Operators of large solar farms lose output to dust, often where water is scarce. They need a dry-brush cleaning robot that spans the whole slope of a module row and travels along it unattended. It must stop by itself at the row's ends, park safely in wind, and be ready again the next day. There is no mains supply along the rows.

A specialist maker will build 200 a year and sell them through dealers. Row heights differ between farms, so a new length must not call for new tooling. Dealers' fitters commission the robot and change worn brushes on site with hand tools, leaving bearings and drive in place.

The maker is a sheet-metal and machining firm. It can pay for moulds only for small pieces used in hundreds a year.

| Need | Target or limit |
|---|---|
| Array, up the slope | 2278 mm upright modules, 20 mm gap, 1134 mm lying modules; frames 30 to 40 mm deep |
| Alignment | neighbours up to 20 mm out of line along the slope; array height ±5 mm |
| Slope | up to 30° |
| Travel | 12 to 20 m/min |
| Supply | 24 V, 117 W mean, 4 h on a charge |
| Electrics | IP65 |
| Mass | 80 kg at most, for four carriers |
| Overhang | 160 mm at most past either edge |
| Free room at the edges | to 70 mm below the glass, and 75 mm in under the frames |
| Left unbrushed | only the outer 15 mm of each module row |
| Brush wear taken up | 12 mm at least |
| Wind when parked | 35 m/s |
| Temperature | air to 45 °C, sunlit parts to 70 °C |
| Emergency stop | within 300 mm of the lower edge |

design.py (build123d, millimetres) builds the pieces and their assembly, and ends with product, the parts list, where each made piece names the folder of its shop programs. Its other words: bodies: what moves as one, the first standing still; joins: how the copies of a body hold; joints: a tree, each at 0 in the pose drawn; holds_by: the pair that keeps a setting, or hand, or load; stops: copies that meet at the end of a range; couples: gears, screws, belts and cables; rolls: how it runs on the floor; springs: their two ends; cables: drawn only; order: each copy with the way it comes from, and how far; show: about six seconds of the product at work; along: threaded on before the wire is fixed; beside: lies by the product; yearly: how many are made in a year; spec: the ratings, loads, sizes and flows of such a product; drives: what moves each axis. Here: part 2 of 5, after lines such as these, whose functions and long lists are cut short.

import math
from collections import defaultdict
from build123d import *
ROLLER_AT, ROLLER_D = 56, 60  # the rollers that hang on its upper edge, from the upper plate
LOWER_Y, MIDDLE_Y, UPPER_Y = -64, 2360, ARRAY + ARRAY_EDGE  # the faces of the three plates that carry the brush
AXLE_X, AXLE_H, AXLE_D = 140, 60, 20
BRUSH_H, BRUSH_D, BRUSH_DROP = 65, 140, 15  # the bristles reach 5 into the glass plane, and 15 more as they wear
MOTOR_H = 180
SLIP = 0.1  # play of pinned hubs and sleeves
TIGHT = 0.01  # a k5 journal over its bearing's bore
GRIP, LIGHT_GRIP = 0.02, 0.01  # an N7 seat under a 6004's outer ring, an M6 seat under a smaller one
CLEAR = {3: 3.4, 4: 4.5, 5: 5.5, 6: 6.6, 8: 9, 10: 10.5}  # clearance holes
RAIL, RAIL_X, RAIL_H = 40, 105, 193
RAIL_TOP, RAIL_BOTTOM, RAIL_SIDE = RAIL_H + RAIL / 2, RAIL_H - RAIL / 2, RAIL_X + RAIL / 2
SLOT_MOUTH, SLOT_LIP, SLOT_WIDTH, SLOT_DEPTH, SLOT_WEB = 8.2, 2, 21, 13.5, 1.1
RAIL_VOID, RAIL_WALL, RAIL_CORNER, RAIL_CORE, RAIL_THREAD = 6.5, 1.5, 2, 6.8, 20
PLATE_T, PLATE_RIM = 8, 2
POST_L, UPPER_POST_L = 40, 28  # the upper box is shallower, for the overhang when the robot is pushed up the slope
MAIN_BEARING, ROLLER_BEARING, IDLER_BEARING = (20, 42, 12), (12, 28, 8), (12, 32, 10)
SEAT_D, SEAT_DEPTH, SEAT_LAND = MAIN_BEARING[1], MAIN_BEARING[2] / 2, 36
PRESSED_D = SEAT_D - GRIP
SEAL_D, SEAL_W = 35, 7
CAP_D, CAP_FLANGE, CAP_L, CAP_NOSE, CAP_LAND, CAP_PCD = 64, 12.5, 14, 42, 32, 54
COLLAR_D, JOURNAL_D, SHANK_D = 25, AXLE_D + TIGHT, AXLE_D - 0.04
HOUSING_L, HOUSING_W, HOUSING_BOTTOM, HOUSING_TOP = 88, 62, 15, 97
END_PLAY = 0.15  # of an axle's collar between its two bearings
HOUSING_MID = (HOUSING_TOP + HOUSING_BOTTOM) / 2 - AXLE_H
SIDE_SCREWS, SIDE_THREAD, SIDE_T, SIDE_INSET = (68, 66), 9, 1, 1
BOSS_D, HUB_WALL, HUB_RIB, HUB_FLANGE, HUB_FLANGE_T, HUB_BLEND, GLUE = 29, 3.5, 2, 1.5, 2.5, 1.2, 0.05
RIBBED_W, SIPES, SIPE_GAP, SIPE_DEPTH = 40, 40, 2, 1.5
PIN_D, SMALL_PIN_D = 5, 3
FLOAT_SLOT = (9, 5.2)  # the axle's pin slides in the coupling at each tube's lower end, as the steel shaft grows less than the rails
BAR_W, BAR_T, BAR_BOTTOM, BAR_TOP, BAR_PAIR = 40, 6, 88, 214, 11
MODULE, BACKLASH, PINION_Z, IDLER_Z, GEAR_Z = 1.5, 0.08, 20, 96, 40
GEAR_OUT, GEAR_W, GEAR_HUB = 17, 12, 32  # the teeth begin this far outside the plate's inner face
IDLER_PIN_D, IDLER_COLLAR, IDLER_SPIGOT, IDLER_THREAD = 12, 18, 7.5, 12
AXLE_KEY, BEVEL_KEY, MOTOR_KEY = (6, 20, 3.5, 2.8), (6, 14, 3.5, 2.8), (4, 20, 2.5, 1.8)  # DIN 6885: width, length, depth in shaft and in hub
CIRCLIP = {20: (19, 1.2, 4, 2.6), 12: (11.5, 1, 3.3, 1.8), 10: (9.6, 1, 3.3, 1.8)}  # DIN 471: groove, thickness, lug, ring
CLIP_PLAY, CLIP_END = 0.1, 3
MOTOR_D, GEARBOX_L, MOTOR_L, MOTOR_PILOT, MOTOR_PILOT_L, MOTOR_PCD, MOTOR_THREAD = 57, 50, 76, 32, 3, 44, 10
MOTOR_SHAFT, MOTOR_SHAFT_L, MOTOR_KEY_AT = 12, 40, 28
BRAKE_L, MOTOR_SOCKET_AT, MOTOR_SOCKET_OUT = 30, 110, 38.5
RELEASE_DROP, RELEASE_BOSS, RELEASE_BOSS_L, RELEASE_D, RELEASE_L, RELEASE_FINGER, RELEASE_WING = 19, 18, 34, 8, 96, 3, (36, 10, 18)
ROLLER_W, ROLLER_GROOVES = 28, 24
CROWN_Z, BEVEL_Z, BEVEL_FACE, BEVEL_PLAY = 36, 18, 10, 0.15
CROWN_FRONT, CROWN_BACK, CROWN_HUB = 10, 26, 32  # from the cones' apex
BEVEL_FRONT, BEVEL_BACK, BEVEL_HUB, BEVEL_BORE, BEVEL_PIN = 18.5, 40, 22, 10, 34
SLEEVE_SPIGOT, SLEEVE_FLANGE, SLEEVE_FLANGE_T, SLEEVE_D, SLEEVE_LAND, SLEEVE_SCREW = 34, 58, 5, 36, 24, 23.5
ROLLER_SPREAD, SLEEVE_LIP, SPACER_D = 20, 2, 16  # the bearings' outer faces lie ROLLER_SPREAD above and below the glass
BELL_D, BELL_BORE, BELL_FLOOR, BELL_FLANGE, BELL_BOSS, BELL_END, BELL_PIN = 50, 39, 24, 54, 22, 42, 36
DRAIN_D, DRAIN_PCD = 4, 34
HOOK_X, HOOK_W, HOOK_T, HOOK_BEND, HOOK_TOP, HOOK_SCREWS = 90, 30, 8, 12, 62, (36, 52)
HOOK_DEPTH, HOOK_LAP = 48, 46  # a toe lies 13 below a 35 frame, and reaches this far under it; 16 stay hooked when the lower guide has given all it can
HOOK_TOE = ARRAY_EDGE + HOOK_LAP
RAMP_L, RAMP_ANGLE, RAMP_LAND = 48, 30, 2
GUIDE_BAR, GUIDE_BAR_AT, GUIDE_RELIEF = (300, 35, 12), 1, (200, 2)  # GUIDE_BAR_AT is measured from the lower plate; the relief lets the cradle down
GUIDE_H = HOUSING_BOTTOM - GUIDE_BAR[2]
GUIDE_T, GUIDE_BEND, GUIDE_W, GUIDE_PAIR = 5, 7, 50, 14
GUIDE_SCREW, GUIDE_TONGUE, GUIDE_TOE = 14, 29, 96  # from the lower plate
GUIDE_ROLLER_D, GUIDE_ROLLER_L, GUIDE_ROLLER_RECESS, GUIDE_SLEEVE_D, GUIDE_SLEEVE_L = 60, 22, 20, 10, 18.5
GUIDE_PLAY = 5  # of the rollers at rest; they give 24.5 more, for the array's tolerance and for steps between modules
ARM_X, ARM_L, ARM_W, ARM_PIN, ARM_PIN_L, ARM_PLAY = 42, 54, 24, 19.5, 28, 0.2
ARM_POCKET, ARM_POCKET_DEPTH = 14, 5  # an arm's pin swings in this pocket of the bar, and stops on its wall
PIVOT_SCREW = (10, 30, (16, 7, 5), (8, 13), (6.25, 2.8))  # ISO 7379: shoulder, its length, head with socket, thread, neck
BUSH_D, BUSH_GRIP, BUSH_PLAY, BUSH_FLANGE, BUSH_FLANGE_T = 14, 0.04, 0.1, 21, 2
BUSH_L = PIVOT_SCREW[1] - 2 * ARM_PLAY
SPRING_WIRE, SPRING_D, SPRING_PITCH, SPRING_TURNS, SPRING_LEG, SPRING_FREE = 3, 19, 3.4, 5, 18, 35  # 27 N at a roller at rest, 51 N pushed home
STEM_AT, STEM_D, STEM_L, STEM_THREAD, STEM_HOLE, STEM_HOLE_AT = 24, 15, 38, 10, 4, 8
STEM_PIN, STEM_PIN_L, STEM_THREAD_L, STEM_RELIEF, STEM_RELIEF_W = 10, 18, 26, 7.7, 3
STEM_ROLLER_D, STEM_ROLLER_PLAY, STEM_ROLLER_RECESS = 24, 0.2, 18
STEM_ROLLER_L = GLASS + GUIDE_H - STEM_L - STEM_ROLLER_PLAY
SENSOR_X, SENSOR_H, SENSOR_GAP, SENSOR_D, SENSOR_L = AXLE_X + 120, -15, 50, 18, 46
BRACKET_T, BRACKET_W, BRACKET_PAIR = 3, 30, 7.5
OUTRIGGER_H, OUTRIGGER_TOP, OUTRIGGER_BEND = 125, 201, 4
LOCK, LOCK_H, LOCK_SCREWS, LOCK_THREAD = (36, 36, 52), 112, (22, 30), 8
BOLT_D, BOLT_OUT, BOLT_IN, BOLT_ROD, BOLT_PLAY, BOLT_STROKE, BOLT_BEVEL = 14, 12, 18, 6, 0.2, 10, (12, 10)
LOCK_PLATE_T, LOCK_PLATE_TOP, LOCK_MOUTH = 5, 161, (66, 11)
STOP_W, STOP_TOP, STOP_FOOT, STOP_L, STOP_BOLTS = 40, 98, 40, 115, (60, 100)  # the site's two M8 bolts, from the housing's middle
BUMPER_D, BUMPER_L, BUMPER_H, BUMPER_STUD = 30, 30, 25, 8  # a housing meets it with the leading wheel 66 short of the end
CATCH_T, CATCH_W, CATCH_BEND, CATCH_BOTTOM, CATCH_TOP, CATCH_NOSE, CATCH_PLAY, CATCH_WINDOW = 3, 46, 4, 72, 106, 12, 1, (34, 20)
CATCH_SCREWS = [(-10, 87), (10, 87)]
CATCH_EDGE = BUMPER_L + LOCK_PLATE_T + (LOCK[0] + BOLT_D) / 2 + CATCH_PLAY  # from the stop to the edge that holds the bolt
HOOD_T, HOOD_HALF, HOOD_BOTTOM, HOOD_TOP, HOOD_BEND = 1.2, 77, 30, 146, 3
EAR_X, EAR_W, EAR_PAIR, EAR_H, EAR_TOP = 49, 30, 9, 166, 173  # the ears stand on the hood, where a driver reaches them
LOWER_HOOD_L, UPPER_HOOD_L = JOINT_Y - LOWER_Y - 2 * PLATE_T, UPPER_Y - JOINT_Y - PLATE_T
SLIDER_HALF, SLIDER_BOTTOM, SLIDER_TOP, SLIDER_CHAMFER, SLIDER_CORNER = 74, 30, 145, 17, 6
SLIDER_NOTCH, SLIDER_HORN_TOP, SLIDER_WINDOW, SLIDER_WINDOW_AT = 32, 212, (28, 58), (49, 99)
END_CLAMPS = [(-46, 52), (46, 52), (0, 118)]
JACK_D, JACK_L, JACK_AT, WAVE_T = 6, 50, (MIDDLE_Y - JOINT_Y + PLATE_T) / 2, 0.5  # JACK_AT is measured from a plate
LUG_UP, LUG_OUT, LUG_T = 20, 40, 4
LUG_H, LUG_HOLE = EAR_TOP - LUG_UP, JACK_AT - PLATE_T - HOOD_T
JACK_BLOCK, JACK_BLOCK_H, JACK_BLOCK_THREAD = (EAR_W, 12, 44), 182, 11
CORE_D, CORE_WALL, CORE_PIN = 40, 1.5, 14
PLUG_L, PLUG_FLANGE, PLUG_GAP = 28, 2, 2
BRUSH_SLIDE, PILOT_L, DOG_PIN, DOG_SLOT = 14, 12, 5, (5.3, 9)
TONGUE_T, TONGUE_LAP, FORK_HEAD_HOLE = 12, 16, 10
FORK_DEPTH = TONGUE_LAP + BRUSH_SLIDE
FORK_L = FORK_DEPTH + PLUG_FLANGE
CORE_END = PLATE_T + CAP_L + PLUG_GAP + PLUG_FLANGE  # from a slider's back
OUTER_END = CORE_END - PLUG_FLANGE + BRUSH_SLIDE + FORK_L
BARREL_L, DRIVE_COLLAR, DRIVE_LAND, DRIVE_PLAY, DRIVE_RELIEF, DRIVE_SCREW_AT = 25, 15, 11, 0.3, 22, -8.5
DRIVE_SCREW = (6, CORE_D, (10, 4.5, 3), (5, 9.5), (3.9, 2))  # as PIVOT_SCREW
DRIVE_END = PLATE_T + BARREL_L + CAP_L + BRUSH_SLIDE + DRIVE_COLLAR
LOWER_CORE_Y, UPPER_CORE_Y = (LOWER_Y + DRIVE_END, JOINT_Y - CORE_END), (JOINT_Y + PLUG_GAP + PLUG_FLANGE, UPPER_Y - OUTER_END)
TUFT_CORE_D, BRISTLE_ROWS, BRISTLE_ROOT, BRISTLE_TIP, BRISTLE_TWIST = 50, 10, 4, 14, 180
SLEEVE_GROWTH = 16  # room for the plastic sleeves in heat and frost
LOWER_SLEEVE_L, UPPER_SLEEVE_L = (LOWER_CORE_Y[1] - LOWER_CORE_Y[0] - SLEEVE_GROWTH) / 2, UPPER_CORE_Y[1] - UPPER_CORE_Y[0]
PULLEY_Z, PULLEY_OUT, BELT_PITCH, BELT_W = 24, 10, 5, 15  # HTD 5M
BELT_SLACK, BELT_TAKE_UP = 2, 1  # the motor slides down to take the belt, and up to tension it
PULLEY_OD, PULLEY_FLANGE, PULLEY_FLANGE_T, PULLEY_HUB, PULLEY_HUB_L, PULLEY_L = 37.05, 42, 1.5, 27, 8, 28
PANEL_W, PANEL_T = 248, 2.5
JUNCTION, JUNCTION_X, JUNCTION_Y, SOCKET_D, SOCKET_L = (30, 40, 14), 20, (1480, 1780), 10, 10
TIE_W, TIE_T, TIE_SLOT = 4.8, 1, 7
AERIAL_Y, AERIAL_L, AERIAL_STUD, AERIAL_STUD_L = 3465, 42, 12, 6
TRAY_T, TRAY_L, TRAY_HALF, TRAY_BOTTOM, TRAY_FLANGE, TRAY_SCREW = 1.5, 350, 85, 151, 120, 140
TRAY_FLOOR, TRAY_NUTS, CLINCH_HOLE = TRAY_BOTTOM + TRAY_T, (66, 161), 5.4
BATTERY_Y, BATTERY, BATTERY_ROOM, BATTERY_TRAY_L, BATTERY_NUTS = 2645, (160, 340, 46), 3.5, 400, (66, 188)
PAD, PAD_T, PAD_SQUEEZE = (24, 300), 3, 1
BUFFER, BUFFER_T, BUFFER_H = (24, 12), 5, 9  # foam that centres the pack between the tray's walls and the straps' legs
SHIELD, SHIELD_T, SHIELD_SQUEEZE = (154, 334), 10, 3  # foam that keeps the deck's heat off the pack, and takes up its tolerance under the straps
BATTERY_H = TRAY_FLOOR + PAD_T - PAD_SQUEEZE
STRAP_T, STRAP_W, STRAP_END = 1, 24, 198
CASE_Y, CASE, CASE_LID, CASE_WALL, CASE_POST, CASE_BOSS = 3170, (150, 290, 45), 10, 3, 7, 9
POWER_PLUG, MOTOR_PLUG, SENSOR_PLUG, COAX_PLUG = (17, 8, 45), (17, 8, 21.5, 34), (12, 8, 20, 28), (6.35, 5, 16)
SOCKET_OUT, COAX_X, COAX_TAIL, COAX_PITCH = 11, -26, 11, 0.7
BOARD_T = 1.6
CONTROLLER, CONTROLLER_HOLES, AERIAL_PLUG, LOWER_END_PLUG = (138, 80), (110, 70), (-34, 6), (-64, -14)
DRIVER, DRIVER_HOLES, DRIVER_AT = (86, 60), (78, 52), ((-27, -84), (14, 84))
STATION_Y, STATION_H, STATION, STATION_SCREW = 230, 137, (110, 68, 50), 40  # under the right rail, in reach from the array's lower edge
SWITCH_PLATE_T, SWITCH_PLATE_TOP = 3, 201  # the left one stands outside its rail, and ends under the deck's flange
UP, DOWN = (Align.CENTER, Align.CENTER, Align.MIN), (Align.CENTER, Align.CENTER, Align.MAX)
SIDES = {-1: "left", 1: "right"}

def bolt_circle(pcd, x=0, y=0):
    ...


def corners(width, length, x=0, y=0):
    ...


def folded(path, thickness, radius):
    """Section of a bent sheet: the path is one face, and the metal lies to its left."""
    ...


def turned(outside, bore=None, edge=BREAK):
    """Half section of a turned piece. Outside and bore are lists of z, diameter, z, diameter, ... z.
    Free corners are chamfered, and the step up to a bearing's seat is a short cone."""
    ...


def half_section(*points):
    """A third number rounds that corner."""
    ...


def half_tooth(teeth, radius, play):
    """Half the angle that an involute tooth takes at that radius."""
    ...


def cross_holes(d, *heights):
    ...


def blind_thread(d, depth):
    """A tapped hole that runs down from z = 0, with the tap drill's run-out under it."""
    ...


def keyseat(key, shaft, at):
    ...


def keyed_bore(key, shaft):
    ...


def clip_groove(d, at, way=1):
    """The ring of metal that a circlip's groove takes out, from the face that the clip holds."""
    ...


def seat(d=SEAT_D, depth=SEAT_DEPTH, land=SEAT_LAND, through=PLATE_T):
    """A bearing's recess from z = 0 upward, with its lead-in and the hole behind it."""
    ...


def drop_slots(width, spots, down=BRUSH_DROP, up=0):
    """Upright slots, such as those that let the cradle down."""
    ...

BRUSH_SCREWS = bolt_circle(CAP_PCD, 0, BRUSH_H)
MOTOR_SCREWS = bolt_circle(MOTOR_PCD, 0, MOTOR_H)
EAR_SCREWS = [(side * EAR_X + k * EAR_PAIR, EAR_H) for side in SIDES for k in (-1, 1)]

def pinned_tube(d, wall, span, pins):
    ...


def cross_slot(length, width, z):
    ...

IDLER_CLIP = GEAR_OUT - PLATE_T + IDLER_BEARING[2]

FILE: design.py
def make_idler_pin():
    """z = 0 lies on the plate's outer face. The bearing's inner ring stands still, so it slips on, up to the collar."""
    with BuildPart() as pin:
        revolve(turned([-IDLER_SPIGOT, IDLER_PIN_D - 0.02, 0, IDLER_COLLAR, GEAR_OUT - PLATE_T, IDLER_BEARING[0] - 0.01, IDLER_CLIP + CLIP_END]), Axis.Z)
        add(clip_groove(IDLER_BEARING[0], IDLER_CLIP), mode=Mode.SUBTRACT)
        with Locations(Location((0, 0, -IDLER_SPIGOT), (180, 0, 0))):
            add(blind_thread(6, IDLER_THREAD), mode=Mode.SUBTRACT)
    return pin.part


def make_roller_sleeve():
    """z = 0 is the glass, for this and the other pieces of a hanging roller."""
    end, shoulder, bore = ROLLER_SPREAD + SLEEVE_LIP, ROLLER_SPREAD - ROLLER_BEARING[2], ROLLER_BEARING[1] - LIGHT_GRIP
    with BuildPart() as sleeve:
        revolve(turned([-end, SLEEVE_D, HOUSING_BOTTOM - SLEEVE_FLANGE_T, SLEEVE_FLANGE, HOUSING_BOTTOM, SLEEVE_SPIGOT - 0.04, end],
                       [-end, bore, -shoulder, SLEEVE_LAND, shoulder, bore, end]), Axis.Z)
        with Locations(*[(side * SLEEVE_SCREW, 0) for side in SIDES]):
            Hole(CLEAR[5] / 2)
    return sleeve.part


def make_roller_shaft():
    with BuildPart() as shaft:
        revolve(turned([-BELL_END, ROLLER_BEARING[0] - 0.04, -BELL_FLOOR, SPACER_D, -ROLLER_SPREAD, ROLLER_BEARING[0] + TIGHT, ROLLER_SPREAD - 0.5, BEVEL_BORE - 0.04,
                        AXLE_H - BEVEL_FRONT - 1]), Axis.Z)
        add(cross_holes(SMALL_PIN_D, -BELL_PIN, AXLE_H - BEVEL_PIN), mode=Mode.SUBTRACT)
    return shaft.part


def make_roller_spacer():
    half = ROLLER_SPREAD - ROLLER_BEARING[2]
    with BuildPart() as spacer:
        revolve(turned([-half, SPACER_D, half], [-half, ROLLER_BEARING[0] + 0.2, half], 0.3), Axis.Z)
    return spacer.part


def make_roller_bell():
    with BuildPart() as bell:
        revolve(turned([-BELL_END, BELL_BOSS, -ROLLER_W - 2, BELL_FLANGE, -ROLLER_W, BELL_D, 0], [-BELL_END, ROLLER_BEARING[0], -BELL_FLOOR, BELL_BORE, 0]), Axis.Z)
        add(cross_holes(SMALL_PIN_D, -BELL_PIN), mode=Mode.SUBTRACT)
        with Locations(*bolt_circle(DRAIN_PCD)):
            Hole(DRAIN_D / 2)  # rain and dust leave by the floor
    return bell.part


def make_roller_tyre():
    with BuildPart() as tyre:
        revolve(turned([-ROLLER_W, ROLLER_D, 0], [-ROLLER_W, BELL_D + 2 * GLUE, 0]), Axis.Z)
        with PolarLocations(ROLLER_D / 2, ROLLER_GROOVES):
            Box(2, SIPE_GAP, 2 * ROLLER_W, mode=Mode.SUBTRACT)
    return tyre.part


STEM_CLIP = -STEM_L - STEM_PIN_L


def make_stem():
    """z = 0 lies on the underside of the guide's bar."""
    with BuildPart() as stem:
        revolve(turned([STEM_CLIP - CLIP_END, STEM_PIN, -STEM_L, STEM_D, 0, STEM_THREAD, STEM_THREAD_L]), Axis.Z)
        add(clip_groove(STEM_PIN, STEM_CLIP, -1), mode=Mode.SUBTRACT)
        revolve(half_section((STEM_RELIEF / 2, 0), (STEM_D, 0), (STEM_D, STEM_RELIEF_W), (STEM_RELIEF / 2, STEM_RELIEF_W)), Axis.Z, mode=Mode.SUBTRACT)
        add(cross_holes(STEM_HOLE, -STEM_HOLE_AT), mode=Mode.SUBTRACT)  # for a tommy bar
    return stem.part


def make_stem_roller():
    with BuildPart() as roller:
        revolve(turned([-STEM_ROLLER_L, STEM_ROLLER_D, 0], [-STEM_ROLLER_L, STEM_ROLLER_RECESS, 2 * STEM_ROLLER_PLAY - STEM_PIN_L, STEM_PIN + STEM_ROLLER_PLAY, 0]), Axis.Z)
    return roller.part


def ramp_line(width, thickness):
    """From a toe's top face down to its side."""
    drop = thickness - RAMP_LAND
    return (width / 2 - drop / math.tan(math.radians(RAMP_ANGLE)), -HOOK_DEPTH), (width / 2, -HOOK_DEPTH - drop)


def ramps(width, thickness, tip):
    """What is cut off both sides of a toe, so that it slips under a frame that lies lower than the last."""
    with BuildPart() as waste:
        with BuildSketch(Plane.XY.offset(tip - RAMP_L)):
            Polygon((width / 2, -HOOK_DEPTH), *ramp_line(width, thickness), align=None)
        extrude(amount=RAMP_L)
        mirror(about=Plane.YZ)
    return waste.part


def bent_hook():
    """y is the height above the glass, z runs from the plate toward the array."""
    section = folded([(-HOOK_DEPTH - HOOK_T, HOOK_TOE), (-HOOK_DEPTH - HOOK_T, 0), (HOOK_TOP, 0)], HOOK_T, HOOK_BEND)
    with BuildPart() as hook:
        extrude(Plane.YZ * section, HOOK_W / 2, both=True)
    return hook.part


def make_hook():
    with BuildPart() as hook:
        add(bent_hook())
        add(ramps(HOOK_W, HOOK_T, HOOK_TOE), mode=Mode.SUBTRACT)
        with Locations(*[(0, h) for h in HOOK_SCREWS]):
            Hole(2.5)  # M5
        with Locations(*[(k * BRACKET_PAIR, SENSOR_H) for k in (-1, 1)]):
            Hole(2)  # M4
    return hook.part


def make_sensor_bracket():
    """An arm that lies on the hook's leg, at its origin, and carries the sensor out past the wheels."""
    with BuildPart() as bracket:
        with BuildSketch():
            with Locations(((SENSOR_X - HOOK_X) / 2, 0)):
                RectangleRounded(SENSOR_X - HOOK_X + BRACKET_W, BRACKET_W, 6)
        extrude(amount=BRACKET_T)
        with Locations((SENSOR_X - HOOK_X, 0)):
            Hole(SENSOR_D / 2 + 0.25)
        with Locations(*[(k * BRACKET_PAIR, 0) for k in (-1, 1)]):
            Hole(CLEAR[4] / 2)
    return bracket.part


def make_sensor_outrigger():
    """y is the height above the glass, z runs from the rail out over the wheel."""
    reach = SENSOR_X - RAIL_SIDE
    section = folded([(OUTRIGGER_H, reach + BRACKET_W / 2), (OUTRIGGER_H, 0), (OUTRIGGER_TOP, 0)], BRACKET_T, OUTRIGGER_BEND)
    with BuildPart() as outrigger:
        extrude(Plane.YZ * section, BAR_W / 2, both=True)
        fillet(outrigger.edges().filter_by(Axis.Y).group_by(Axis.Z)[-1], 6)
        with Locations(*[(k * BAR_PAIR, RAIL_H) for k in (-1, 1)]):
            Hole(CLEAR[5] / 2)
        with Locations(Location((0, OUTRIGGER_H, reach), (90, 0, 0))):
            Hole(SENSOR_D / 2 + 0.25)
    return outrigger.part


ARM_REST = math.degrees(math.asin((-LOWER_Y - STEM_AT - GUIDE_PLAY - GUIDE_ROLLER_D / 2) / ARM_L))  # toward the array
ARM_SWING = 4 * math.degrees(math.asin((ARM_POCKET - PIN_D) / (4 * ARM_PIN)))
POCKET_AT = Vector(ARM_X, STEM_AT) + Vector(ARM_PIN, 0).rotate(Axis.Z, ARM_REST - ARM_SWING / 2)
ARM_PIVOTS, ARM_POCKETS, GUIDE_SCREWS, GUIDE_MOUNTS = ([(side * x, y) for side in SIDES]
                                                       for x, y in ((ARM_X, STEM_AT), (POCKET_AT.X, POCKET_AT.Y), (GUIDE_PAIR, GUIDE_SCREW), (AXLE_X, STEM_AT)))


def make_guide_bar():
    """y runs from the lower plate, z = 0 is the underside."""
    with BuildPart() as bar:
        with Locations((0, GUIDE_BAR_AT + GUIDE_BAR[1] / 2)):
            Box(*GUIDE_BAR, align=UP)
            with Locations((0, 0, GUIDE_BAR[2])):
                Box(GUIDE_RELIEF[0], GUIDE_BAR[1], GUIDE_RELIEF[1], align=DOWN, mode=Mode.SUBTRACT)
        for d, spots in ((CLEAR[STEM_THREAD], GUIDE_MOUNTS), (8, ARM_PIVOTS), (6, GUIDE_SCREWS)):  # M8, M6
            with Locations(*spots):
                Hole(d / 2)
        with Locations(*ARM_POCKETS):
            Cylinder(ARM_POCKET / 2, ARM_POCKET_DEPTH, align=UP, mode=Mode.SUBTRACT)
    return bar.part


def bent_guide():
    """In the hook's frame: a flange under the bar, and a tongue down to its toe."""
    sole, flange = -HOOK_DEPTH - GUIDE_T, GUIDE_H - GUIDE_T
    section = folded([(sole, GUIDE_TOE), (sole, GUIDE_TONGUE), (flange, GUIDE_TONGUE), (flange, GUIDE_BAR_AT)], GUIDE_T, GUIDE_BEND)
    with BuildPart() as guide:
        extrude(Plane.YZ * section, GUIDE_W / 2, both=True)
    return guide.part


def make_lower_guide():
    with BuildPart() as guide:
        add(bent_guide())
        add(ramps(GUIDE_W, GUIDE_T, GUIDE_TOE), mode=Mode.SUBTRACT)
        with Locations(*[Location((x, GUIDE_H, z), (-90, 0, 0)) for x, z in GUIDE_SCREWS]):
            Hole(CLEAR[6] / 2, GUIDE_T)
    return guide.part


def arm_outline():
    with BuildSketch() as outline:
        SlotCenterPoint((ARM_L / 2, 0), (ARM_L, 0), ARM_W)
    return outline.sketch


def make_guide_arm():
    """z = 0 is its top, for this and its bush."""
    with BuildPart() as arm:
        extrude(arm_outline(), -GUIDE_T)
        for d, x in ((BUSH_D, 0), (PIN_D, ARM_PIN), (6, ARM_L)):  # M6
            with Locations((x, 0)):
                Hole(d / 2)
    return arm.part


def make_guide_bush():
    """An arm's bearing, and the arbor of its spring."""
    with BuildPart() as bush:
        revolve(turned([-BUSH_L, BUSH_FLANGE, BUSH_FLANGE_T - BUSH_L, BUSH_D + BUSH_GRIP, 0], [-BUSH_L, PIVOT_SCREW[0] + BUSH_PLAY, 0], 0.3), Axis.Z)
    return bush.part


def spring_tangent(point, gap, way):
    """Where round the coil a leg leaves it, if it passes that far inside a point."""
    return math.degrees(math.atan2(point.Y, point.X) + way * math.acos((SPRING_D / 2 + gap) / point.length))


SPRING_START = spring_tangent(Vector(GUIDE_W / 2 - ARM_X, GUIDE_TONGUE - STEM_AT), SPRING_WIRE / 2, -1)
SPRING_WIND = 360 * SPRING_TURNS + SPRING_START - spring_tangent(Vector(ARM_PIN, 0).rotate(Axis.Z, ARM_REST), (SPRING_WIRE + PIN_D) / 2, 1)


def spring_path():
    """The right spring's wire: one leg behind the toe's tongue, the coil up the bush, and the other leg on the arm's pin."""
    with BuildLine() as path:
        coil = Helix(SPRING_PITCH, SPRING_PITCH * SPRING_WIND / 360, SPRING_D / 2, lefthand=True)
        Line(coil @ 0 + Vector(0, SPRING_LEG), coil @ 0)
        Line(coil @ 1, coil @ 1 + Vector(0, -SPRING_LEG).rotate(Axis.Z, -SPRING_WIND))
    return path.line.rotate(Axis.Z, SPRING_START).edges().sort_by(Axis.Z)


def make_right_guide_spring():
    path = spring_path()
    with BuildPart() as spring:
        with BuildSketch(Plane(path[0] @ 0, z_dir=path[0] % 0)):
            Circle(SPRING_WIRE / 2)
        sweep(path=Wire(path))
    return spring.part


def make_left_guide_spring():
    with BuildPart() as spring:
        add(make_right_guide_spring())
        mirror(about=Plane.YZ, mode=Mode.REPLACE)
    return spring.part


def make_guide_sleeve():
    with BuildPart() as sleeve:
        revolve(turned([-GUIDE_SLEEVE_L, GUIDE_SLEEVE_D, 0], edge=0.2), Axis.Z)
        Hole(CLEAR[6] / 2)
    return sleeve.part


def make_guide_roller():
    with BuildPart() as roller:
        revolve(turned([-GUIDE_ROLLER_L, GUIDE_ROLLER_D, 0],
                       [-GUIDE_ROLLER_L, GUIDE_ROLLER_RECESS, 2 * STEM_ROLLER_PLAY - GUIDE_SLEEVE_L, GUIDE_SLEEVE_D + STEM_ROLLER_PLAY, 0]), Axis.Z)
    return roller.part


# ---------------------------------------------------------------- parking locks and end stops

LOCK_PLATE_SCREWS = corners(*SIDE_SCREWS, 0, AXLE_H + HOUSING_MID)
LOCK_BODY_SCREWS = corners(*LOCK_SCREWS, 0, LOCK_H + LOCK[2] / 2)


def make_lock_plate():
    """The outer cover of a right housing; a keeper enters by its mouth. y is the height above the glass."""
    bottom = HOUSING_BOTTOM + SIDE_INSET
    with BuildPart() as plate:
        with BuildSketch() as outline:
            with Locations((0, (bottom + LOCK_PLATE_TOP) / 2)):
                Rectangle(HOUSING_L - 2 * SIDE_INSET, LOCK_PLATE_TOP - bottom)
            chamfer(outline.vertices().group_by(Axis.Y)[-1], (HOUSING_L - LOCK[1]) / 2 - SIDE_INSET)
            fillet(outline.vertices(), 2)
            with Locations((0, CATCH_TOP - CATCH_T / 2)):
                RectangleRounded(*LOCK_MOUTH, 3, mode=Mode.SUBTRACT)
            with Locations(*LOCK_PLATE_SCREWS, *LOCK_BODY_SCREWS):
                Circle(CLEAR[4] / 2, mode=Mode.SUBTRACT)
        extrude(amount=LOCK_PLATE_T)
    return plate.part


def stop_outline():
    """x runs from the housing's middle toward the array, y is the height above the glass. The slant lets the upper sensors by."""
    half, neck = STOP_W / 2, STOP_BOLTS[0]
    with BuildSketch() as outline:
        Polygon((-half, STOP_TOP), (-half, half), (STOP_FOOT, -STOP_FOOT), (STOP_L, -STOP_FOOT), (STOP_L, 0), (neck, 0), (half, neck - half), (half, STOP_TOP), align=None)
        fillet(outline.vertices(), 4)
        with Locations(*[(x, -STOP_FOOT / 2) for x in STOP_BOLTS]):
            Circle(CLEAR[8] / 2, mode=Mode.SUBTRACT)
    return outline.sketch


def make_end_stop():
    """Turned over, it serves the other hand."""
    with BuildPart() as stop:
        extrude(stop_outline(), PLATE_T)
        for d, spots in ((BUMPER_STUD, [(0, BUMPER_H)]), (5, CATCH_SCREWS)):  # M8, M5
            with Locations(*spots):
                Hole(d / 2)
    return stop.part


def make_lock_keeper():
    """y is the height above the glass, z runs from the end stop toward the robot."""
    section = folded([(CATCH_BOTTOM, 0), (CATCH_TOP, 0), (CATCH_TOP, CATCH_EDGE + CATCH_NOSE)], CATCH_T, CATCH_BEND)
    with BuildPart() as keeper:
        extrude(Plane.YZ * section, CATCH_W / 2, both=True)
        chamfer(keeper.edges().filter_by(Axis.Y).group_by(Axis.Z)[-1], 8)
        with BuildSketch(Plane.XZ.offset(-CATCH_TOP)):
            with Locations((0, CATCH_EDGE - CATCH_WINDOW[1] / 2)):
                RectangleRounded(*CATCH_WINDOW, 3)
        extrude(amount=CATCH_T, mode=Mode.SUBTRACT)
        with Locations(*CATCH_SCREWS):
            Hole(CLEAR[5] / 2)
    return keeper.part


# ---------------------------------------------------------------- brush and cradle


def slider(top, recess=PRESSED_D):
    """z = 0 is the face with the bearing's recess. Its shoulders take the hood's ears; between them it ends at top."""
    shoulder = EAR_X + EAR_W / 2
    half = [(SLIDER_HALF, SLIDER_BOTTOM), (SLIDER_HALF, SLIDER_TOP - SLIDER_CHAMFER), (shoulder, SLIDER_TOP), (shoulder, EAR_TOP), (SLIDER_NOTCH, EAR_TOP), (SLIDER_NOTCH, top)]
    with BuildPart() as plate:
        with BuildSketch() as outline:
            Polygon(*half, *[(-x, h) for x, h in half[::-1]], align=None)
            fillet(outline.vertices(), SLIDER_CORNER)
            with Locations(*[(side * SLIDER_WINDOW_AT[0], SLIDER_WINDOW_AT[1]) for side in SIDES]):
                RectangleRounded(*SLIDER_WINDOW, SLIDER_CORNER, mode=Mode.SUBTRACT)
        extrude(amount=PLATE_T)
        with Locations((0, BRUSH_H)):
            add(seat(recess), mode=Mode.SUBTRACT)
        with Locations(*BRUSH_SCREWS):
            Hole(2.5)  # M5
    return plate.part


def make_lower_slider():
    with BuildPart() as plate:
        add(slider(SLIDER_HORN_TOP, SEAT_D))
        with Locations(*END_CLAMPS, *EAR_SCREWS):
            Hole(2.5)  # M5
        for width, spots in ((MOTOR_PILOT + SLIP, [(0, MOTOR_H)]), (CLEAR[5], MOTOR_SCREWS)):
            extrude(drop_slots(width, spots, BELT_SLACK, BELT_TAKE_UP), PLATE_T, mode=Mode.SUBTRACT)
    return plate.part


def make_middle_slider():
    with BuildPart() as plate:
        add(slider(SLIDER_TOP))
        with Locations(*EAR_SCREWS):
            Hole(CLEAR[5] / 2)
    return plate.part


def make_upper_slider():
    with BuildPart() as plate:
        add(slider(SLIDER_TOP))
        with Locations(*END_CLAMPS, *EAR_SCREWS):
            Hole(2.5)  # M5
    return plate.part


def make_bearing_barrel():
    """Both bearings of the drive journal stand half out of it, and pilot the slider and the cap."""
    with BuildPart() as barrel:
        revolve(turned([0, CAP_D, BARREL_L], [0, PRESSED_D, BARREL_L]), Axis.Z)
        with Locations(*bolt_circle(CAP_PCD)):
            Hole(CLEAR[5] / 2)
    return barrel.part


def make_jack_lug():
    """z runs from the hood's ear, y up from the jack screw's head."""
    with BuildPart() as lug:
        with BuildSketch(Plane.YZ):
            Rectangle(LUG_UP, LUG_T, align=Align.MIN)
            Rectangle(LUG_T, LUG_OUT, align=Align.MIN)
        extrude(amount=EAR_W / 2, both=True)
        with Locations(*[(k * EAR_PAIR, EAR_H - LUG_H) for k in (-1, 1)]):
            Hole(CLEAR[5] / 2)
        with Locations(Location((0, 0, LUG_HOLE), (90, 0, 0))):
            Hole(CLEAR[JACK_D] / 2)
    return lug.part


def make_jack_block():
    """z runs from the plate."""
    with BuildPart() as block:
        Box(*JACK_BLOCK, align=UP)
        with Locations(*[Location((k * EAR_PAIR, 0, 0), (180, 0, 0)) for k in (-1, 1)]):
            add(blind_thread(5, JACK_BLOCK_THREAD), mode=Mode.SUBTRACT)
        with Locations(Location((0, 0, JACK_AT), (90, 0, 0))):
            Hole(JACK_D / 2)  # M6
    return block.part


def hood(length):
    """y runs between the sliders' faces, z is the height above the glass. The ears fold up from the top."""
    start, under = HOOD_BEND + HOOD_T, HOOD_TOP - HOOD_T
    section = folded([(HOOD_HALF, HOOD_BOTTOM), (HOOD_HALF, HOOD_TOP), (-HOOD_HALF, HOOD_TOP), (-HOOD_HALF, HOOD_BOTTOM)], HOOD_T, HOOD_BEND)
    ear = folded([(0, EAR_TOP), (0, under), (2 * start, under)], HOOD_T, HOOD_BEND)
    with BuildPart() as ears:
        extrude(Plane.YZ.offset(EAR_X) * ear, EAR_W / 2, both=True)
        mirror(about=Plane.YZ)
        mirror(about=Plane.XZ.offset(-length / 2))
    with BuildPart() as shield:
        extrude(Plane.XZ.offset(-start) * section, length - 2 * start, dir=(0, 1, 0))
        add(ears.part)
        with Locations(*[Location((x, y, h), (90, 0, 0)) for x, h in EAR_SCREWS for y in (0, length)]):
            Cylinder(CLEAR[5] / 2, 4 * HOOD_T, mode=Mode.SUBTRACT)
    return shield.part


def make_lower_hood():
    return hood(LOWER_HOOD_L)


def make_upper_hood():
    return hood(UPPER_HOOD_L)


def make_lower_core():
    return pinned_tube(CORE_D, CORE_WALL, LOWER_CORE_Y, (CORE_PIN, LOWER_CORE_Y[1] - LOWER_CORE_Y[0] - CORE_PIN))


def make_upper_core():
    return pinned_tube(CORE_D, CORE_WALL, UPPER_CORE_Y, (CORE_PIN, UPPER_SLEEVE_L - CORE_PIN))


SPIGOT_D, FORK_SCREW = CORE_D - 2 * CORE_WALL - 2 * SLIP, TONGUE_LAP / 2 - FORK_L


def make_brush_plug():
    """The inner end of a brush: it slips over the middle journal, whose pin lies in its slot."""
    with BuildPart() as plug:
        revolve(turned([-PLUG_FLANGE, CORE_D, 0, SPIGOT_D, PLUG_L], [-PLUG_FLANGE, AXLE_D + SLIP, PLUG_L]), Axis.Z)
        with Locations((0, 0, -PLUG_FLANGE)):
            Box(2 * CORE_D, *DOG_SLOT, align=UP, mode=Mode.SUBTRACT)
        add(cross_holes(PIN_D, CORE_PIN), mode=Mode.SUBTRACT)
    return plug.part

def make_drive_plug():
    """The driven end of the lower brush, pressed into its core."""
    with BuildPart() as plug:
        revolve(turned([-DRIVE_COLLAR, CORE_D - 2 * SLIP, 0, CORE_D - 2 * CORE_WALL + SLIP, PLUG_L],
                       [-DRIVE_COLLAR, AXLE_D + DRIVE_PLAY, DRIVE_LAND - DRIVE_COLLAR, DRIVE_RELIEF, PLUG_L]), Axis.Z)
        add(cross_holes(PIN_D, CORE_PIN), mode=Mode.SUBTRACT)
        add(cross_holes(CLEAR[DRIVE_SCREW[0]], DRIVE_SCREW_AT), mode=Mode.SUBTRACT)
    return plug.part


def turned_fork():
    with BuildPart() as blank:
        revolve(turned([-FORK_L, CORE_D, 0, SPIGOT_D, PLUG_L]), Axis.Z)
    return blank.part


def make_fork_plug():
    """The outer end of the upper brush. A screw's head passes one cheek and clamps the journal's tongue to the other."""
    with BuildPart() as plug:
        add(turned_fork())
        with Locations((0, 0, -FORK_L)):
            Box(TONGUE_T + SLIP, 2 * CORE_D, FORK_DEPTH, align=UP, mode=Mode.SUBTRACT)
        add(cross_holes(PIN_D, CORE_PIN), mode=Mode.SUBTRACT)
        add(cross_holes(5, FORK_SCREW), mode=Mode.SUBTRACT)  # M5
        with Locations(Location((0, 0, FORK_SCREW), (0, 90, 0))):
            Cylinder(FORK_HEAD_HOLE / 2, CORE_D, align=UP, mode=Mode.SUBTRACT)
    return plug.part


JOURNAL_CLIP, JOURNAL_SEAT, JOURNAL_SCREW = PLATE_T - SEAT_DEPTH, CORE_END - PLUG_FLANGE, OUTER_END + FORK_SCREW
JOURNAL_END, PULLEY_KEY_AT = JOURNAL_SCREW + TONGUE_LAP / 2, MOTOR_KEY_AT - PLATE_T
DRIVE_SEATS = (PLATE_T + SEAT_DEPTH, PLATE_T + BARREL_L - SEAT_DEPTH - END_PLAY, JOURNAL_SEAT + BARREL_L)  # the collar's two faces, and the end of the seal's track
DRIVE_HOLE, DRIVE_TIP = DRIVE_END + DRIVE_SCREW_AT, DRIVE_END - 3


def make_drive_journal():
    """z runs from the end plate toward the brush, for this and the end journal."""
    with BuildPart() as journal:
        revolve(turned([-PULLEY_OUT - PULLEY_L, MOTOR_SHAFT - 0.02, -PLATE_T, JOURNAL_D, DRIVE_SEATS[0], COLLAR_D, DRIVE_SEATS[1], JOURNAL_D, DRIVE_SEATS[2], SHANK_D, DRIVE_TIP]), Axis.Z)
        add(keyseat(MOTOR_KEY, MOTOR_SHAFT, -PULLEY_KEY_AT), mode=Mode.SUBTRACT)
        add(cross_holes(DRIVE_SCREW[0], DRIVE_HOLE), mode=Mode.SUBTRACT)
    return journal.part


def make_end_journal():
    with BuildPart() as journal:
        revolve(turned([JOURNAL_CLIP - CLIP_END - 1, JOURNAL_D, JOURNAL_SEAT, SHANK_D, JOURNAL_END]), Axis.Z)
        add(clip_groove(AXLE_D, JOURNAL_CLIP, -1), mode=Mode.SUBTRACT)
        with Locations(*[(k * (TONGUE_T + AXLE_D) / 2, 0, JOURNAL_SEAT) for k in (-1, 1)]):
            Box(AXLE_D, 2 * AXLE_D, JOURNAL_END, align=UP, mode=Mode.SUBTRACT)  # the tongue's flats
        add(cross_holes(CLEAR[5], JOURNAL_SCREW), mode=Mode.SUBTRACT)
    return journal.part


MIDDLE_JOURNAL_PINS = (-PLUG_GAP - DOG_PIN, JOURNAL_SEAT + DOG_PIN)


def make_middle_journal():
    with BuildPart() as journal:
        revolve(turned([-PLUG_GAP - PILOT_L, SHANK_D, 0, JOURNAL_D, JOURNAL_SEAT, SHANK_D, JOURNAL_SEAT + PILOT_L]), Axis.Z)
        add(cross_holes(PIN_D, *MIDDLE_JOURNAL_PINS), mode=Mode.SUBTRACT)
    return journal.part


# ---------------------------------------------------------------- electrics


def tray(length, nuts):
    half = [(TRAY_HALF, TRAY_BOTTOM), (TRAY_HALF, RAIL_BOTTOM - TRAY_T), (TRAY_FLANGE, RAIL_BOTTOM - TRAY_T)]
    with BuildPart() as pan:
        extrude(Plane.XZ * folded([(-x, h) for x, h in half[::-1]] + half, TRAY_T, TRAY_T), length / 2, both=True)
        with Locations(*corners(2 * RAIL_X, 2 * TRAY_SCREW)):
            Cylinder(CLEAR[5] / 2, RAIL_TOP, align=UP, mode=Mode.SUBTRACT)
        with Locations(*corners(2 * nuts[0], 2 * nuts[1])):
            Cylinder(CLINCH_HOLE / 2, RAIL_TOP, align=UP, mode=Mode.SUBTRACT)
    return pan.part


def make_tray():
    return tray(TRAY_L, TRAY_NUTS)


def make_battery_tray():
    return tray(BATTERY_TRAY_L, BATTERY_NUTS)


def make_battery_strap():
    top, end = BATTERY_H - TRAY_FLOOR + BATTERY[2] + SHIELD_T - SHIELD_SQUEEZE, BATTERY[1] / 2 + BATTERY_ROOM
    half = [(end, top), (end, 0), (STRAP_END, 0)]
    with BuildPart() as strap:
        extrude(Plane.YZ * folded([(-y, z) for y, z in half[::-1]] + half, STRAP_T, STRAP_T), STRAP_W / 2, both=True)
        with Locations(*[(0, k * BATTERY_NUTS[1]) for k in (-1, 1)]):
            Hole(CLEAR[4] / 2)
    return strap.part


def foam_pad(size, thickness):
    with BuildPart() as pad:
        with BuildSketch():
            RectangleRounded(*size, 3)
        extrude(amount=thickness)
    return pad.part


def make_battery_pad():
    return foam_pad(PAD, PAD_T)


def make_battery_buffer():
    return foam_pad(BUFFER, BUFFER_T)


def make_battery_shield():
    return foam_pad(SHIELD, SHIELD_T)


def make_switch_plate():
    """y is the height above the glass."""
    bottom = STATION_H - STATION[1] / 2
    with BuildPart() as plate:
        with BuildSketch():
            with Locations((0, (bottom + SWITCH_PLATE_TOP) / 2)):
                RectangleRounded(STATION[0], SWITCH_PLATE_TOP - bottom, 4)
            for d, h in ((CLEAR[5], RAIL_H), (CLEAR[4], STATION_H)):
                with Locations(*[(k * STATION_SCREW, h) for k in (-1, 1)]):
                    Circle(d / 2, mode=Mode.SUBTRACT)
        extrude(amount=SWITCH_PLATE_T)
    return plate.part


def board(size, holes):
    with BuildPart() as laminate:
        with BuildSketch():
            Rectangle(*size)
            with Locations(*corners(*holes)):
                Circle(1.6, mode=Mode.SUBTRACT)
        extrude(amount=BOARD_T)
    return laminate.part


def make_controller_board():
    return board(CONTROLLER, CONTROLLER_HOLES)


def make_driver_board():
    return board(DRIVER, DRIVER_HOLES)


# ---------------------------------------------------------------- bought parts

BUTTON = {3: (5.7, 1.65, 2), 4: (7.6, 2.2, 2.5), 5: (9.5, 2.75, 3), 6: (10.5, 3.3, 4), 8: (14, 4.4, 5), 10: (17.5, 5.5, 6)}  # ISO 7380: head, height, socket


def hexagon(flats, bore=0):
    with BuildSketch() as section:
        RegularPolygon(flats / 2, 6, major_radius=False)
        if bore:
            Circle(bore / 2, mode=Mode.SUBTRACT)
    return section.sketch


def make_button_screw(d, length):
    head, height, socket = BUTTON[d]
    with BuildPart() as screw:
        with BuildSketch(Plane.XZ):
            with BuildLine():
                Polyline((0.4 * d, height), (0, height), (0, -length), (0.38 * d, -length), (d / 2, 0.12 * d - length), (d / 2, 0), (head / 2, 0), (head / 2, 0.15 * height))
                RadiusArc((head / 2, 0.15 * height), (0.4 * d, height), -0.6 * head)
            make_face()
        revolve(axis=Axis.Z)
        extrude(Pos(0, 0, height) * hexagon(socket), -0.6 * height, mode=Mode.SUBTRACT)
    return screw.part


def make_jack_screw():
    with BuildPart() as screw:
        Cylinder(JACK_D / 2, JACK_L, align=DOWN)
        chamfer(screw.edges().sort_by(Axis.Z)[0], 0.6)
        extrude(hexagon(10), 4)
    return screw.part


def make_shoulder_screw(size):
    d, length, (head, height, socket), (stud, stud_l), (neck, neck_l) = size
    with BuildPart() as screw:
        revolve(turned([-stud_l, stud, -neck_l, neck, 0, d - 0.02, length, head, length + height], edge=0.3), Axis.Z)  # the shoulder is f9
        extrude(Pos(0, 0, length + height) * hexagon(socket), -0.6 * height, mode=Mode.SUBTRACT)
    return screw.part


def make_set_screw(d, length):
    with BuildPart() as screw:
        Cylinder(d / 2, length, align=DOWN)
        chamfer(screw.edges().sort_by(Axis.Z)[0], 0.12 * d)
        extrude(hexagon(d / 2), -0.4 * length, mode=Mode.SUBTRACT)
    return screw.part


def make_washer(bore, outside, thickness):
    with BuildPart() as washer:
        Cylinder(outside / 2, thickness, align=UP)
        Hole(bore / 2)
    return washer.part


def make_nut(d, flats, height):
    with BuildPart() as nut:
        extrude(hexagon(flats, d), height)
    return nut.part


def make_lock_nut(d, flats, metal, height):
    with BuildPart() as nut:
        Cylinder(flats / 2 - 0.3, height, align=UP)
        extrude(hexagon(flats), metal)
        Hole(d / 2)
    return nut.part


def make_clinch_nut():
    with BuildPart() as nut:
        Cylinder(3.95, 2, align=UP)
        Cylinder(CLINCH_HOLE / 2, 0.9, align=DOWN)
        Hole(2)
    return nut.part


SLOT_NUT_T, SLOT_NUT_RIB, SLOT_NUT_L, LEAF_T, LEAF_W = 6.4, 1.2, 20, 0.3, 8


def make_slot_nut(d):
    """It rolls in through the slot's mouth, and its leaf presses on the slot's floor, so that it stays where it is put."""
    half = [(3.9, SLOT_NUT_RIB), (3.9, 0), (6.75, 0), (6.75, -4), (4.35, -SLOT_NUT_T)]
    foot, floor = SLOT_NUT_L / 2 - 1, SLOT_LIP - SLOT_DEPTH
    with BuildPart() as nut:
        with BuildSketch(Plane.YZ):
            Polygon(*half[::-1], *[(-y, z) for y, z in half], align=None)
        extrude(amount=SLOT_NUT_L / 2, both=True)
        Hole(d / 2)
        extrude(Plane.XZ * folded([(-foot, 1 - SLOT_NUT_T), (-foot / 2, floor), (foot / 2, floor), (foot, 1 - SLOT_NUT_T)], LEAF_T, 2), LEAF_W / 2, both=True)
    return nut.part


def make_post(length=POST_L):
    with BuildPart() as post:
        extrude(hexagon(7), length)
        Cylinder(2, PLATE_T, align=DOWN)
        with Locations((0, 0, length)):
            Hole(2, 8)
    return post.part


def make_spring_pin(d, length):
    with BuildPart() as pin:
        Cylinder(d / 2, length)
        chamfer(pin.edges().filter_by(GeomType.CIRCLE), d / 12)
        Hole(0.3 * d)
        with Locations((d / 2, 0)):
            Box(d, 0.12 * d, length, mode=Mode.SUBTRACT)
    return pin.part


def make_key(key):
    with BuildPart() as bar:
        with BuildSketch():
            SlotOverall(key[1], key[0])
        extrude(amount=key[0])
    return bar.part


def make_circlip(d):
    groove, thickness, lug, ring = CIRCLIP[d]
    with BuildPart() as clip:
        with BuildSketch():
            with Locations((0, 0.2 * ring)):
                Circle(groove / 2 + 0.8 * ring)
            Rectangle(2.8 * lug, d, align=(Align.CENTER, Align.MAX))
            Circle(groove / 2 + lug, mode=Mode.INTERSECT)
            Circle(groove / 2, mode=Mode.SUBTRACT)
            Rectangle(0.8 * lug, d, align=(Align.CENTER, Align.MAX), mode=Mode.SUBTRACT)
            with PolarLocations((groove + lug) / 2, 2, -90 - 103 * lug / (groove + lug), 412 * lug / (groove + lug)):
                Circle(0.22 * lug, mode=Mode.SUBTRACT)
        extrude(amount=thickness)
    return clip.part


def make_inner_ring(size):
    bore, outside, width = size
    with BuildPart() as ring:
        revolve(turned([0, bore + 0.32 * (outside - bore), width], [0, bore, width], 0.3), Axis.Z)
    return ring.part


def make_outer_ring(size):
    """With the balls' room and both seals."""
    bore, outside, width = size
    lip, race = bore + 0.32 * (outside - bore) + 0.4, outside - 0.27 * (outside - bore)
    with BuildPart() as ring:
        revolve(turned([0, outside, width], [0, race, 0.3, lip, width - 0.3, race, width], 0.3), Axis.Z)
    return ring.part


def make_lip_seal():
    """z = 0 is the air side."""
    r, out = AXLE_D / 2, SEAL_D / 2
    with BuildPart() as seal:
        revolve(half_section((r, 0.3), (r + 1.5, 0), (out - 0.5, 0), (out, 0.7), (out, SEAL_W - 0.7), (out - 0.5, SEAL_W), (out - 2, SEAL_W), (out - 2, 2),
                             (r + 2.5, 2), (r + 2.5, 6.5), (r + 1.5, 6.5), (r, 5), (r + 1.2, 1.5), (r, 0.7)), Axis.Z)
    return seal.part


def make_gearbox():
    with BuildPart() as gearbox:
        revolve(turned([-GEARBOX_L, MOTOR_D, 0, MOTOR_PILOT - 0.04, MOTOR_PILOT_L]), Axis.Z)
        Hole(MOTOR_SHAFT / 2 + 0.1, MOTOR_THREAD)
        with Locations(*bolt_circle(MOTOR_PCD)):
            Hole(2.5, MOTOR_THREAD)
    return gearbox.part


def make_motor():
    end = -GEARBOX_L - MOTOR_L
    with BuildPart() as motor:
        revolve(turned([end, MOTOR_D, end + 6, MOTOR_D - 2, -GEARBOX_L - 8, MOTOR_D, -GEARBOX_L]), Axis.Z)
        with Locations(Location((0, 0, -MOTOR_SOCKET_AT), (0, -90, 0))):
            Cylinder(MOTOR_PLUG[0] / 2, MOTOR_SOCKET_OUT, align=UP)  # its socket
    return motor.part


RELEASE_AT = Location((-RELEASE_BOSS_L, -RELEASE_DROP, -GEARBOX_L - MOTOR_L - BRAKE_L / 2), (0, -90, 0))  # the end of the boss, on the gearmotor


def make_brake():
    """Under its sealed cap, on the motor's tail. A notch in the boss ends the release's quarter turn."""
    end = -GEARBOX_L - MOTOR_L
    with BuildPart() as brake:
        revolve(turned([end - BRAKE_L, MOTOR_D, end], edge=1), Axis.Z)
        with Locations(RELEASE_AT):
            Cylinder(RELEASE_BOSS / 2, RELEASE_BOSS_L, align=DOWN)
            Hole(RELEASE_D / 2 + 0.05, RELEASE_BOSS_L / 2)
            with Locations((-RELEASE_FINGER / 2, -RELEASE_FINGER / 2, -RELEASE_FINGER - 0.2)):
                Box(RELEASE_BOSS, RELEASE_BOSS, RELEASE_BOSS, align=Align.MIN, mode=Mode.SUBTRACT)
    return brake.part


def make_brake_release():
    with BuildPart() as release:
        revolve(turned([-RELEASE_BOSS_L / 2, RELEASE_D, RELEASE_L + 1]), Axis.Z)
        Box(RELEASE_BOSS / 2, RELEASE_FINGER, RELEASE_FINGER, align=(Align.MIN, Align.CENTER, Align.MAX))
        with BuildSketch(Plane.XY.offset(RELEASE_L)):
            SlotOverall(*RELEASE_WING[:2])
        extrude(amount=RELEASE_WING[2])
    return release.part


LOCK_SOCKET_AT = Location((-LOCK[0] / 2 - SOCKET_OUT, 0, LOCK[2] / 2), (0, -90, 0))


def make_lock():
    """z = 0 is the underside, where the bolt comes out."""
    with BuildPart() as lock:
        with BuildSketch():
            RectangleRounded(*LOCK[:2], 2)
        extrude(amount=LOCK[2])
        with Locations(LOCK_SOCKET_AT):
            Cylinder(SENSOR_PLUG[0] / 2, SOCKET_OUT, align=DOWN)
        Hole((BOLT_ROD + BOLT_PLAY) / 2)
        Cylinder((BOLT_D + BOLT_PLAY) / 2, BOLT_IN + BOLT_STROKE, align=UP, mode=Mode.SUBTRACT)
        with Locations(*[Location((LOCK[0] / 2, y, h - LOCK_H), (0, 90, 0)) for y, h in LOCK_BODY_SCREWS]):
            Hole(2, LOCK_THREAD)
    return lock.part


def make_lock_bolt():
    """A keeper's nose lifts it by the bevel, and a hand by the knob."""
    (run, rise), top = BOLT_BEVEL, LOCK[2]
    with BuildPart() as bolt:
        revolve(turned([-BOLT_OUT, BOLT_D, BOLT_IN, BOLT_ROD, top, 10, top + 8, 20, top + 13]), Axis.Z)
        with BuildSketch(Plane.XZ):
            Polygon((BOLT_D / 2 - run, -BOLT_OUT), (BOLT_D / 2 + run, -BOLT_OUT), (BOLT_D / 2 + run, 2 * rise - BOLT_OUT), align=None)
        extrude(amount=BOLT_D, both=True, mode=Mode.SUBTRACT)
    return bolt.part


def make_bumper():
    with BuildPart() as bumper:
        revolve(turned([-PLATE_T, BUMPER_STUD, 0, BUMPER_D, BUMPER_L]), Axis.Z)
    return bumper.part


def make_motor_shaft(length=MOTOR_SHAFT_L, key_at=MOTOR_KEY_AT):
    with BuildPart() as shaft:
        revolve(turned([-MOTOR_THREAD, MOTOR_SHAFT, length]), Axis.Z)
        add(keyseat(MOTOR_KEY, MOTOR_SHAFT, key_at), mode=Mode.SUBTRACT)
    return shaft.part


def bevel(teeth, mate, front, back, hub):
    """Straight bevel gear with the cones' apex at the origin and a tooth toward +x."""
    cone = math.atan2(teeth, mate)
    reach, virtual = MODULE * math.hypot(teeth, mate) / 2, teeth / math.cos(cone)
    along, out, toe = Vector(math.sin(cone), 0, math.cos(cone)), Vector(math.cos(cone), 0, -math.sin(cone)), 1 - BEVEL_FACE / reach
    heel = []
    for way in (-1, 1):
        for rise in (-1.6, -0.8, -0.4, 0, 0.35, 0.7, 1)[::-way]:
            r = MODULE * (virtual / 2 + rise)
            angle = half_tooth(virtual, r, BEVEL_PLAY)
            heel.append(along * reach + out * (r * math.cos(angle) - MODULE * virtual / 2) + Vector(0, way * r * math.sin(angle), 0))
    tooth = Solid.make_loft([Wire.make_polygon([p * k for p in heel]) for k in (1, toe)], ruled=True)
    root = along * (reach - 0.05) - out * (1.25 * MODULE)
    rim = root - out * 2
    with BuildPart() as gear:
        revolve(half_section((0, front), (root.X * toe, front), (root.X * toe, root.Z * toe + 0.01), (root.X, root.Z), (rim.X, rim.Z), (min(hub / 2, rim.X - 0.1), rim.Z),
                             (min(hub / 2, rim.X - 0.1), back), (0, back)), Axis.Z)
        with PolarLocations(0, teeth):
            add(tooth)
    return gear.part


def make_crown_gear():
    with BuildPart() as gear:
        add(bevel(CROWN_Z, BEVEL_Z, CROWN_FRONT, CROWN_BACK, CROWN_HUB))
        extrude(keyed_bore(BEVEL_KEY, AXLE_D), CROWN_BACK, mode=Mode.SUBTRACT)
    return gear.part


def make_bevel_pinion():
    with BuildPart() as gear:
        add(bevel(BEVEL_Z, CROWN_Z, BEVEL_FRONT, BEVEL_BACK, BEVEL_HUB))
        Cylinder(BEVEL_BORE / 2, BEVEL_BACK, align=UP, mode=Mode.SUBTRACT)
        add(cross_holes(SMALL_PIN_D, BEVEL_PIN), mode=Mode.SUBTRACT)
    return gear.part


PULLEY_SCREWS = ((0, MOTOR_SHAFT / 2 - MOTOR_KEY[2] + MOTOR_KEY[0]), (90, MOTOR_SHAFT / 2))  # one bears on the key, one on the shaft


def make_pulley(flange=0):
    with BuildPart() as pulley:
        revolve(turned([0, PULLEY_HUB, PULLEY_HUB_L, PULLEY_OD, PULLEY_L], edge=0.3), Axis.Z)
        with BuildSketch(Plane.XY.offset(PULLEY_HUB_L)):
            with PolarLocations(PULLEY_OD / 2, PULLEY_Z):
                SlotOverall(4.4, 3.2)
        extrude(amount=PULLEY_L, mode=Mode.SUBTRACT)
        if flange:
            with Locations((0, 0, PULLEY_HUB_L), (0, 0, PULLEY_L - PULLEY_FLANGE_T)):
                Cylinder(flange / 2, PULLEY_FLANGE_T, align=UP)
        extrude(keyed_bore(MOTOR_KEY, MOTOR_SHAFT), PULLEY_L, mode=Mode.SUBTRACT)
        with Locations(*[Rot(0, 0, turn) * Location((0, 0, PULLEY_HUB_L / 2), (0, 90, 0)) for turn, _ in PULLEY_SCREWS]):
            Cylinder(2.5, PULLEY_HUB, align=UP, mode=Mode.SUBTRACT)
    return pulley.part


def make_belt():
    """One pulley turns at the origin, the other further along x."""
    span, r = MOTOR_H - BRUSH_H, PULLEY_Z * BELT_PITCH / (2 * math.pi)
    with BuildPart() as belt:
        with BuildSketch():
            with Locations((span / 2, 0)):
                SlotCenterToCenter(span, 2 * r + 2.4)
                SlotCenterToCenter(span, PULLEY_OD, mode=Mode.SUBTRACT)
            with Locations(*[((k + 0.5) * BELT_PITCH, way * (r - 1)) for k in range(round(span / BELT_PITCH)) for way in (-1, 1)]):
                Circle(1.4)
            for x, start in ((0, 90), (span, -90)):
                with Locations((x, 0)), PolarLocations(r - 1, PULLEY_Z // 2, start + 180 / PULLEY_Z, 180):
                    Circle(1.4)
        extrude(amount=BELT_W / 2, both=True)
    return belt.part


def make_tuft_core(length):
    """Pinned at one end, free to grow at the other."""
    with BuildPart() as sleeve:
        add(pinned_tube(TUFT_CORE_D, (TUFT_CORE_D - CORE_D) / 2 - SLIP, (0, length), [CORE_PIN]))
        add(cross_slot(PIN_D + SLEEVE_GROWTH, FLOAT_SLOT[1], length - CORE_PIN), mode=Mode.SUBTRACT)
    return sleeve.part


def make_bristles(length):
    """Spiral rows of tufts, each row drawn as one blade."""
    root, tip = TUFT_CORE_D / 2, BRUSH_D / 2
    foot, flare = math.sqrt(root**2 - BRISTLE_ROOT**2 / 4), math.sqrt(tip**2 - BRISTLE_TIP**2 / 4)
    with BuildSketch() as rows:
        with PolarLocations(0, BRISTLE_ROWS, 180 / BRISTLE_ROWS):
            Polygon((foot, -BRISTLE_ROOT / 2), (flare, -BRISTLE_TIP / 2), (tip, 0), (flare, BRISTLE_TIP / 2), (foot, BRISTLE_ROOT / 2), (root, 0), align=None)
    with BuildPart() as bristles:
        add([Solid.extrude_linear_with_rotation(row, (0, 0, 0), (0, 0, length), BRISTLE_TWIST) for row in rows.faces()])
    return bristles.part


def make_panel(span, screws, junction):
    with BuildPart() as panel:
        Box(PANEL_W, span[1] - span[0], PANEL_T, align=(Align.CENTER, Align.MIN, Align.MIN))
        with Locations(*[(side * RAIL_X, y - span[0]) for side in SIDES for y in screws]):
            Hole(CLEAR[5] / 2)
        with Locations((JUNCTION_X, junction - span[0])):
            Box(*JUNCTION, align=DOWN)
        with Locations((JUNCTION_X, junction - span[0], -JUNCTION[2] / 2)):
            Cylinder(SOCKET_D / 2, JUNCTION[1] + 2 * SOCKET_L, rotation=(90, 0, 0))
    return panel.part


def make_cable_tie():
    with BuildPart() as tie:
        with BuildSketch():
            RectangleRounded(RAIL + 2 * TIE_T, RAIL + 2 * TIE_T, RAIL_CORNER + TIE_T)
            with Locations((RAIL / 2 + 2, -RAIL / 3)):
                Rectangle(6, 7)
            RectangleRounded(RAIL, RAIL, RAIL_CORNER, mode=Mode.SUBTRACT)
        extrude(amount=TIE_W / 2, both=True)
    return tie.part


def make_aerial():
    with BuildPart() as aerial:
        revolve(half_section((0, -AERIAL_STUD_L), (AERIAL_STUD / 2, -AERIAL_STUD_L), (AERIAL_STUD / 2, 0), (13, 0), (13, 3), (6, 5), (6, 10), (9, 12), (9, 20), (6, 26),
                             (5, AERIAL_L - 2), (3, AERIAL_L), (0, AERIAL_L)), Axis.Z)
    return aerial.part


def make_sensor():
    """The sensing face lies on z = 0."""
    with BuildPart() as sensor:
        revolve(turned([-SENSOR_L - SOCKET_OUT, SENSOR_PLUG[0], -SENSOR_L, SENSOR_D, -8, SENSOR_D - 1.5, 0]), Axis.Z)
    return sensor.part


def make_battery():
    with BuildPart() as battery:
        Box(*BATTERY, align=UP)
        fillet(battery.edges(), 3)
        with Locations(Location((0, BATTERY[1] / 2, BATTERY[2] / 2), (-90, 0, 0))):
            Cylinder(POWER_PLUG[0] / 2, SOCKET_OUT, align=UP)  # its socket
    return battery.part


def make_plug(ring, grip, length, arm=0):
    """The ring screws onto a socket that ends at z = grip; an elbow leads the cable off along +x. The contacts are left undrawn"""
    with BuildPart() as plug:
        revolve(turned([0, ring + 4, 1.5 * grip, ring + 1, length + bool(arm) * ring / 2]), Axis.Z)
        Cylinder(ring / 2, grip, align=UP, mode=Mode.SUBTRACT)
        if arm:
            with Locations(Location((0, 0, length), (0, 90, 0))):
                Cylinder(ring / 2 - 1.5, arm, align=UP)
    return plug.part


def make_coax_socket():
    """z = 0 lies on the inside of the wall."""
    with BuildPart() as socket:
        revolve(turned([-COAX_TAIL, 4.5, -1, COAX_PLUG[0], SOCKET_OUT], edge=0.3), Axis.Z)
        extrude(hexagon(9.5), -3)
    return socket.part


CASE_SCREWS = corners(CASE[0] - 2 * CASE_POST, CASE[1] - 2 * CASE_POST)
BOARD_SCREWS = [corners(*CONTROLLER_HOLES), *[corners(*DRIVER_HOLES, *at) for at in DRIVER_AT]]


def case_shell(height):
    with BuildPart() as shell:
        with BuildSketch():
            RectangleRounded(*CASE[:2], CASE_POST)
        extrude(amount=height)
        with BuildSketch(Plane.XY.offset(CASE_WALL)):
            Rectangle(CASE[0] - 2 * CASE_WALL, CASE[1] - 2 * CASE_WALL)
            with Locations(*CASE_SCREWS):
                Circle(CASE_POST - 1, mode=Mode.SUBTRACT)
        extrude(amount=height, mode=Mode.SUBTRACT)
    return shell.part
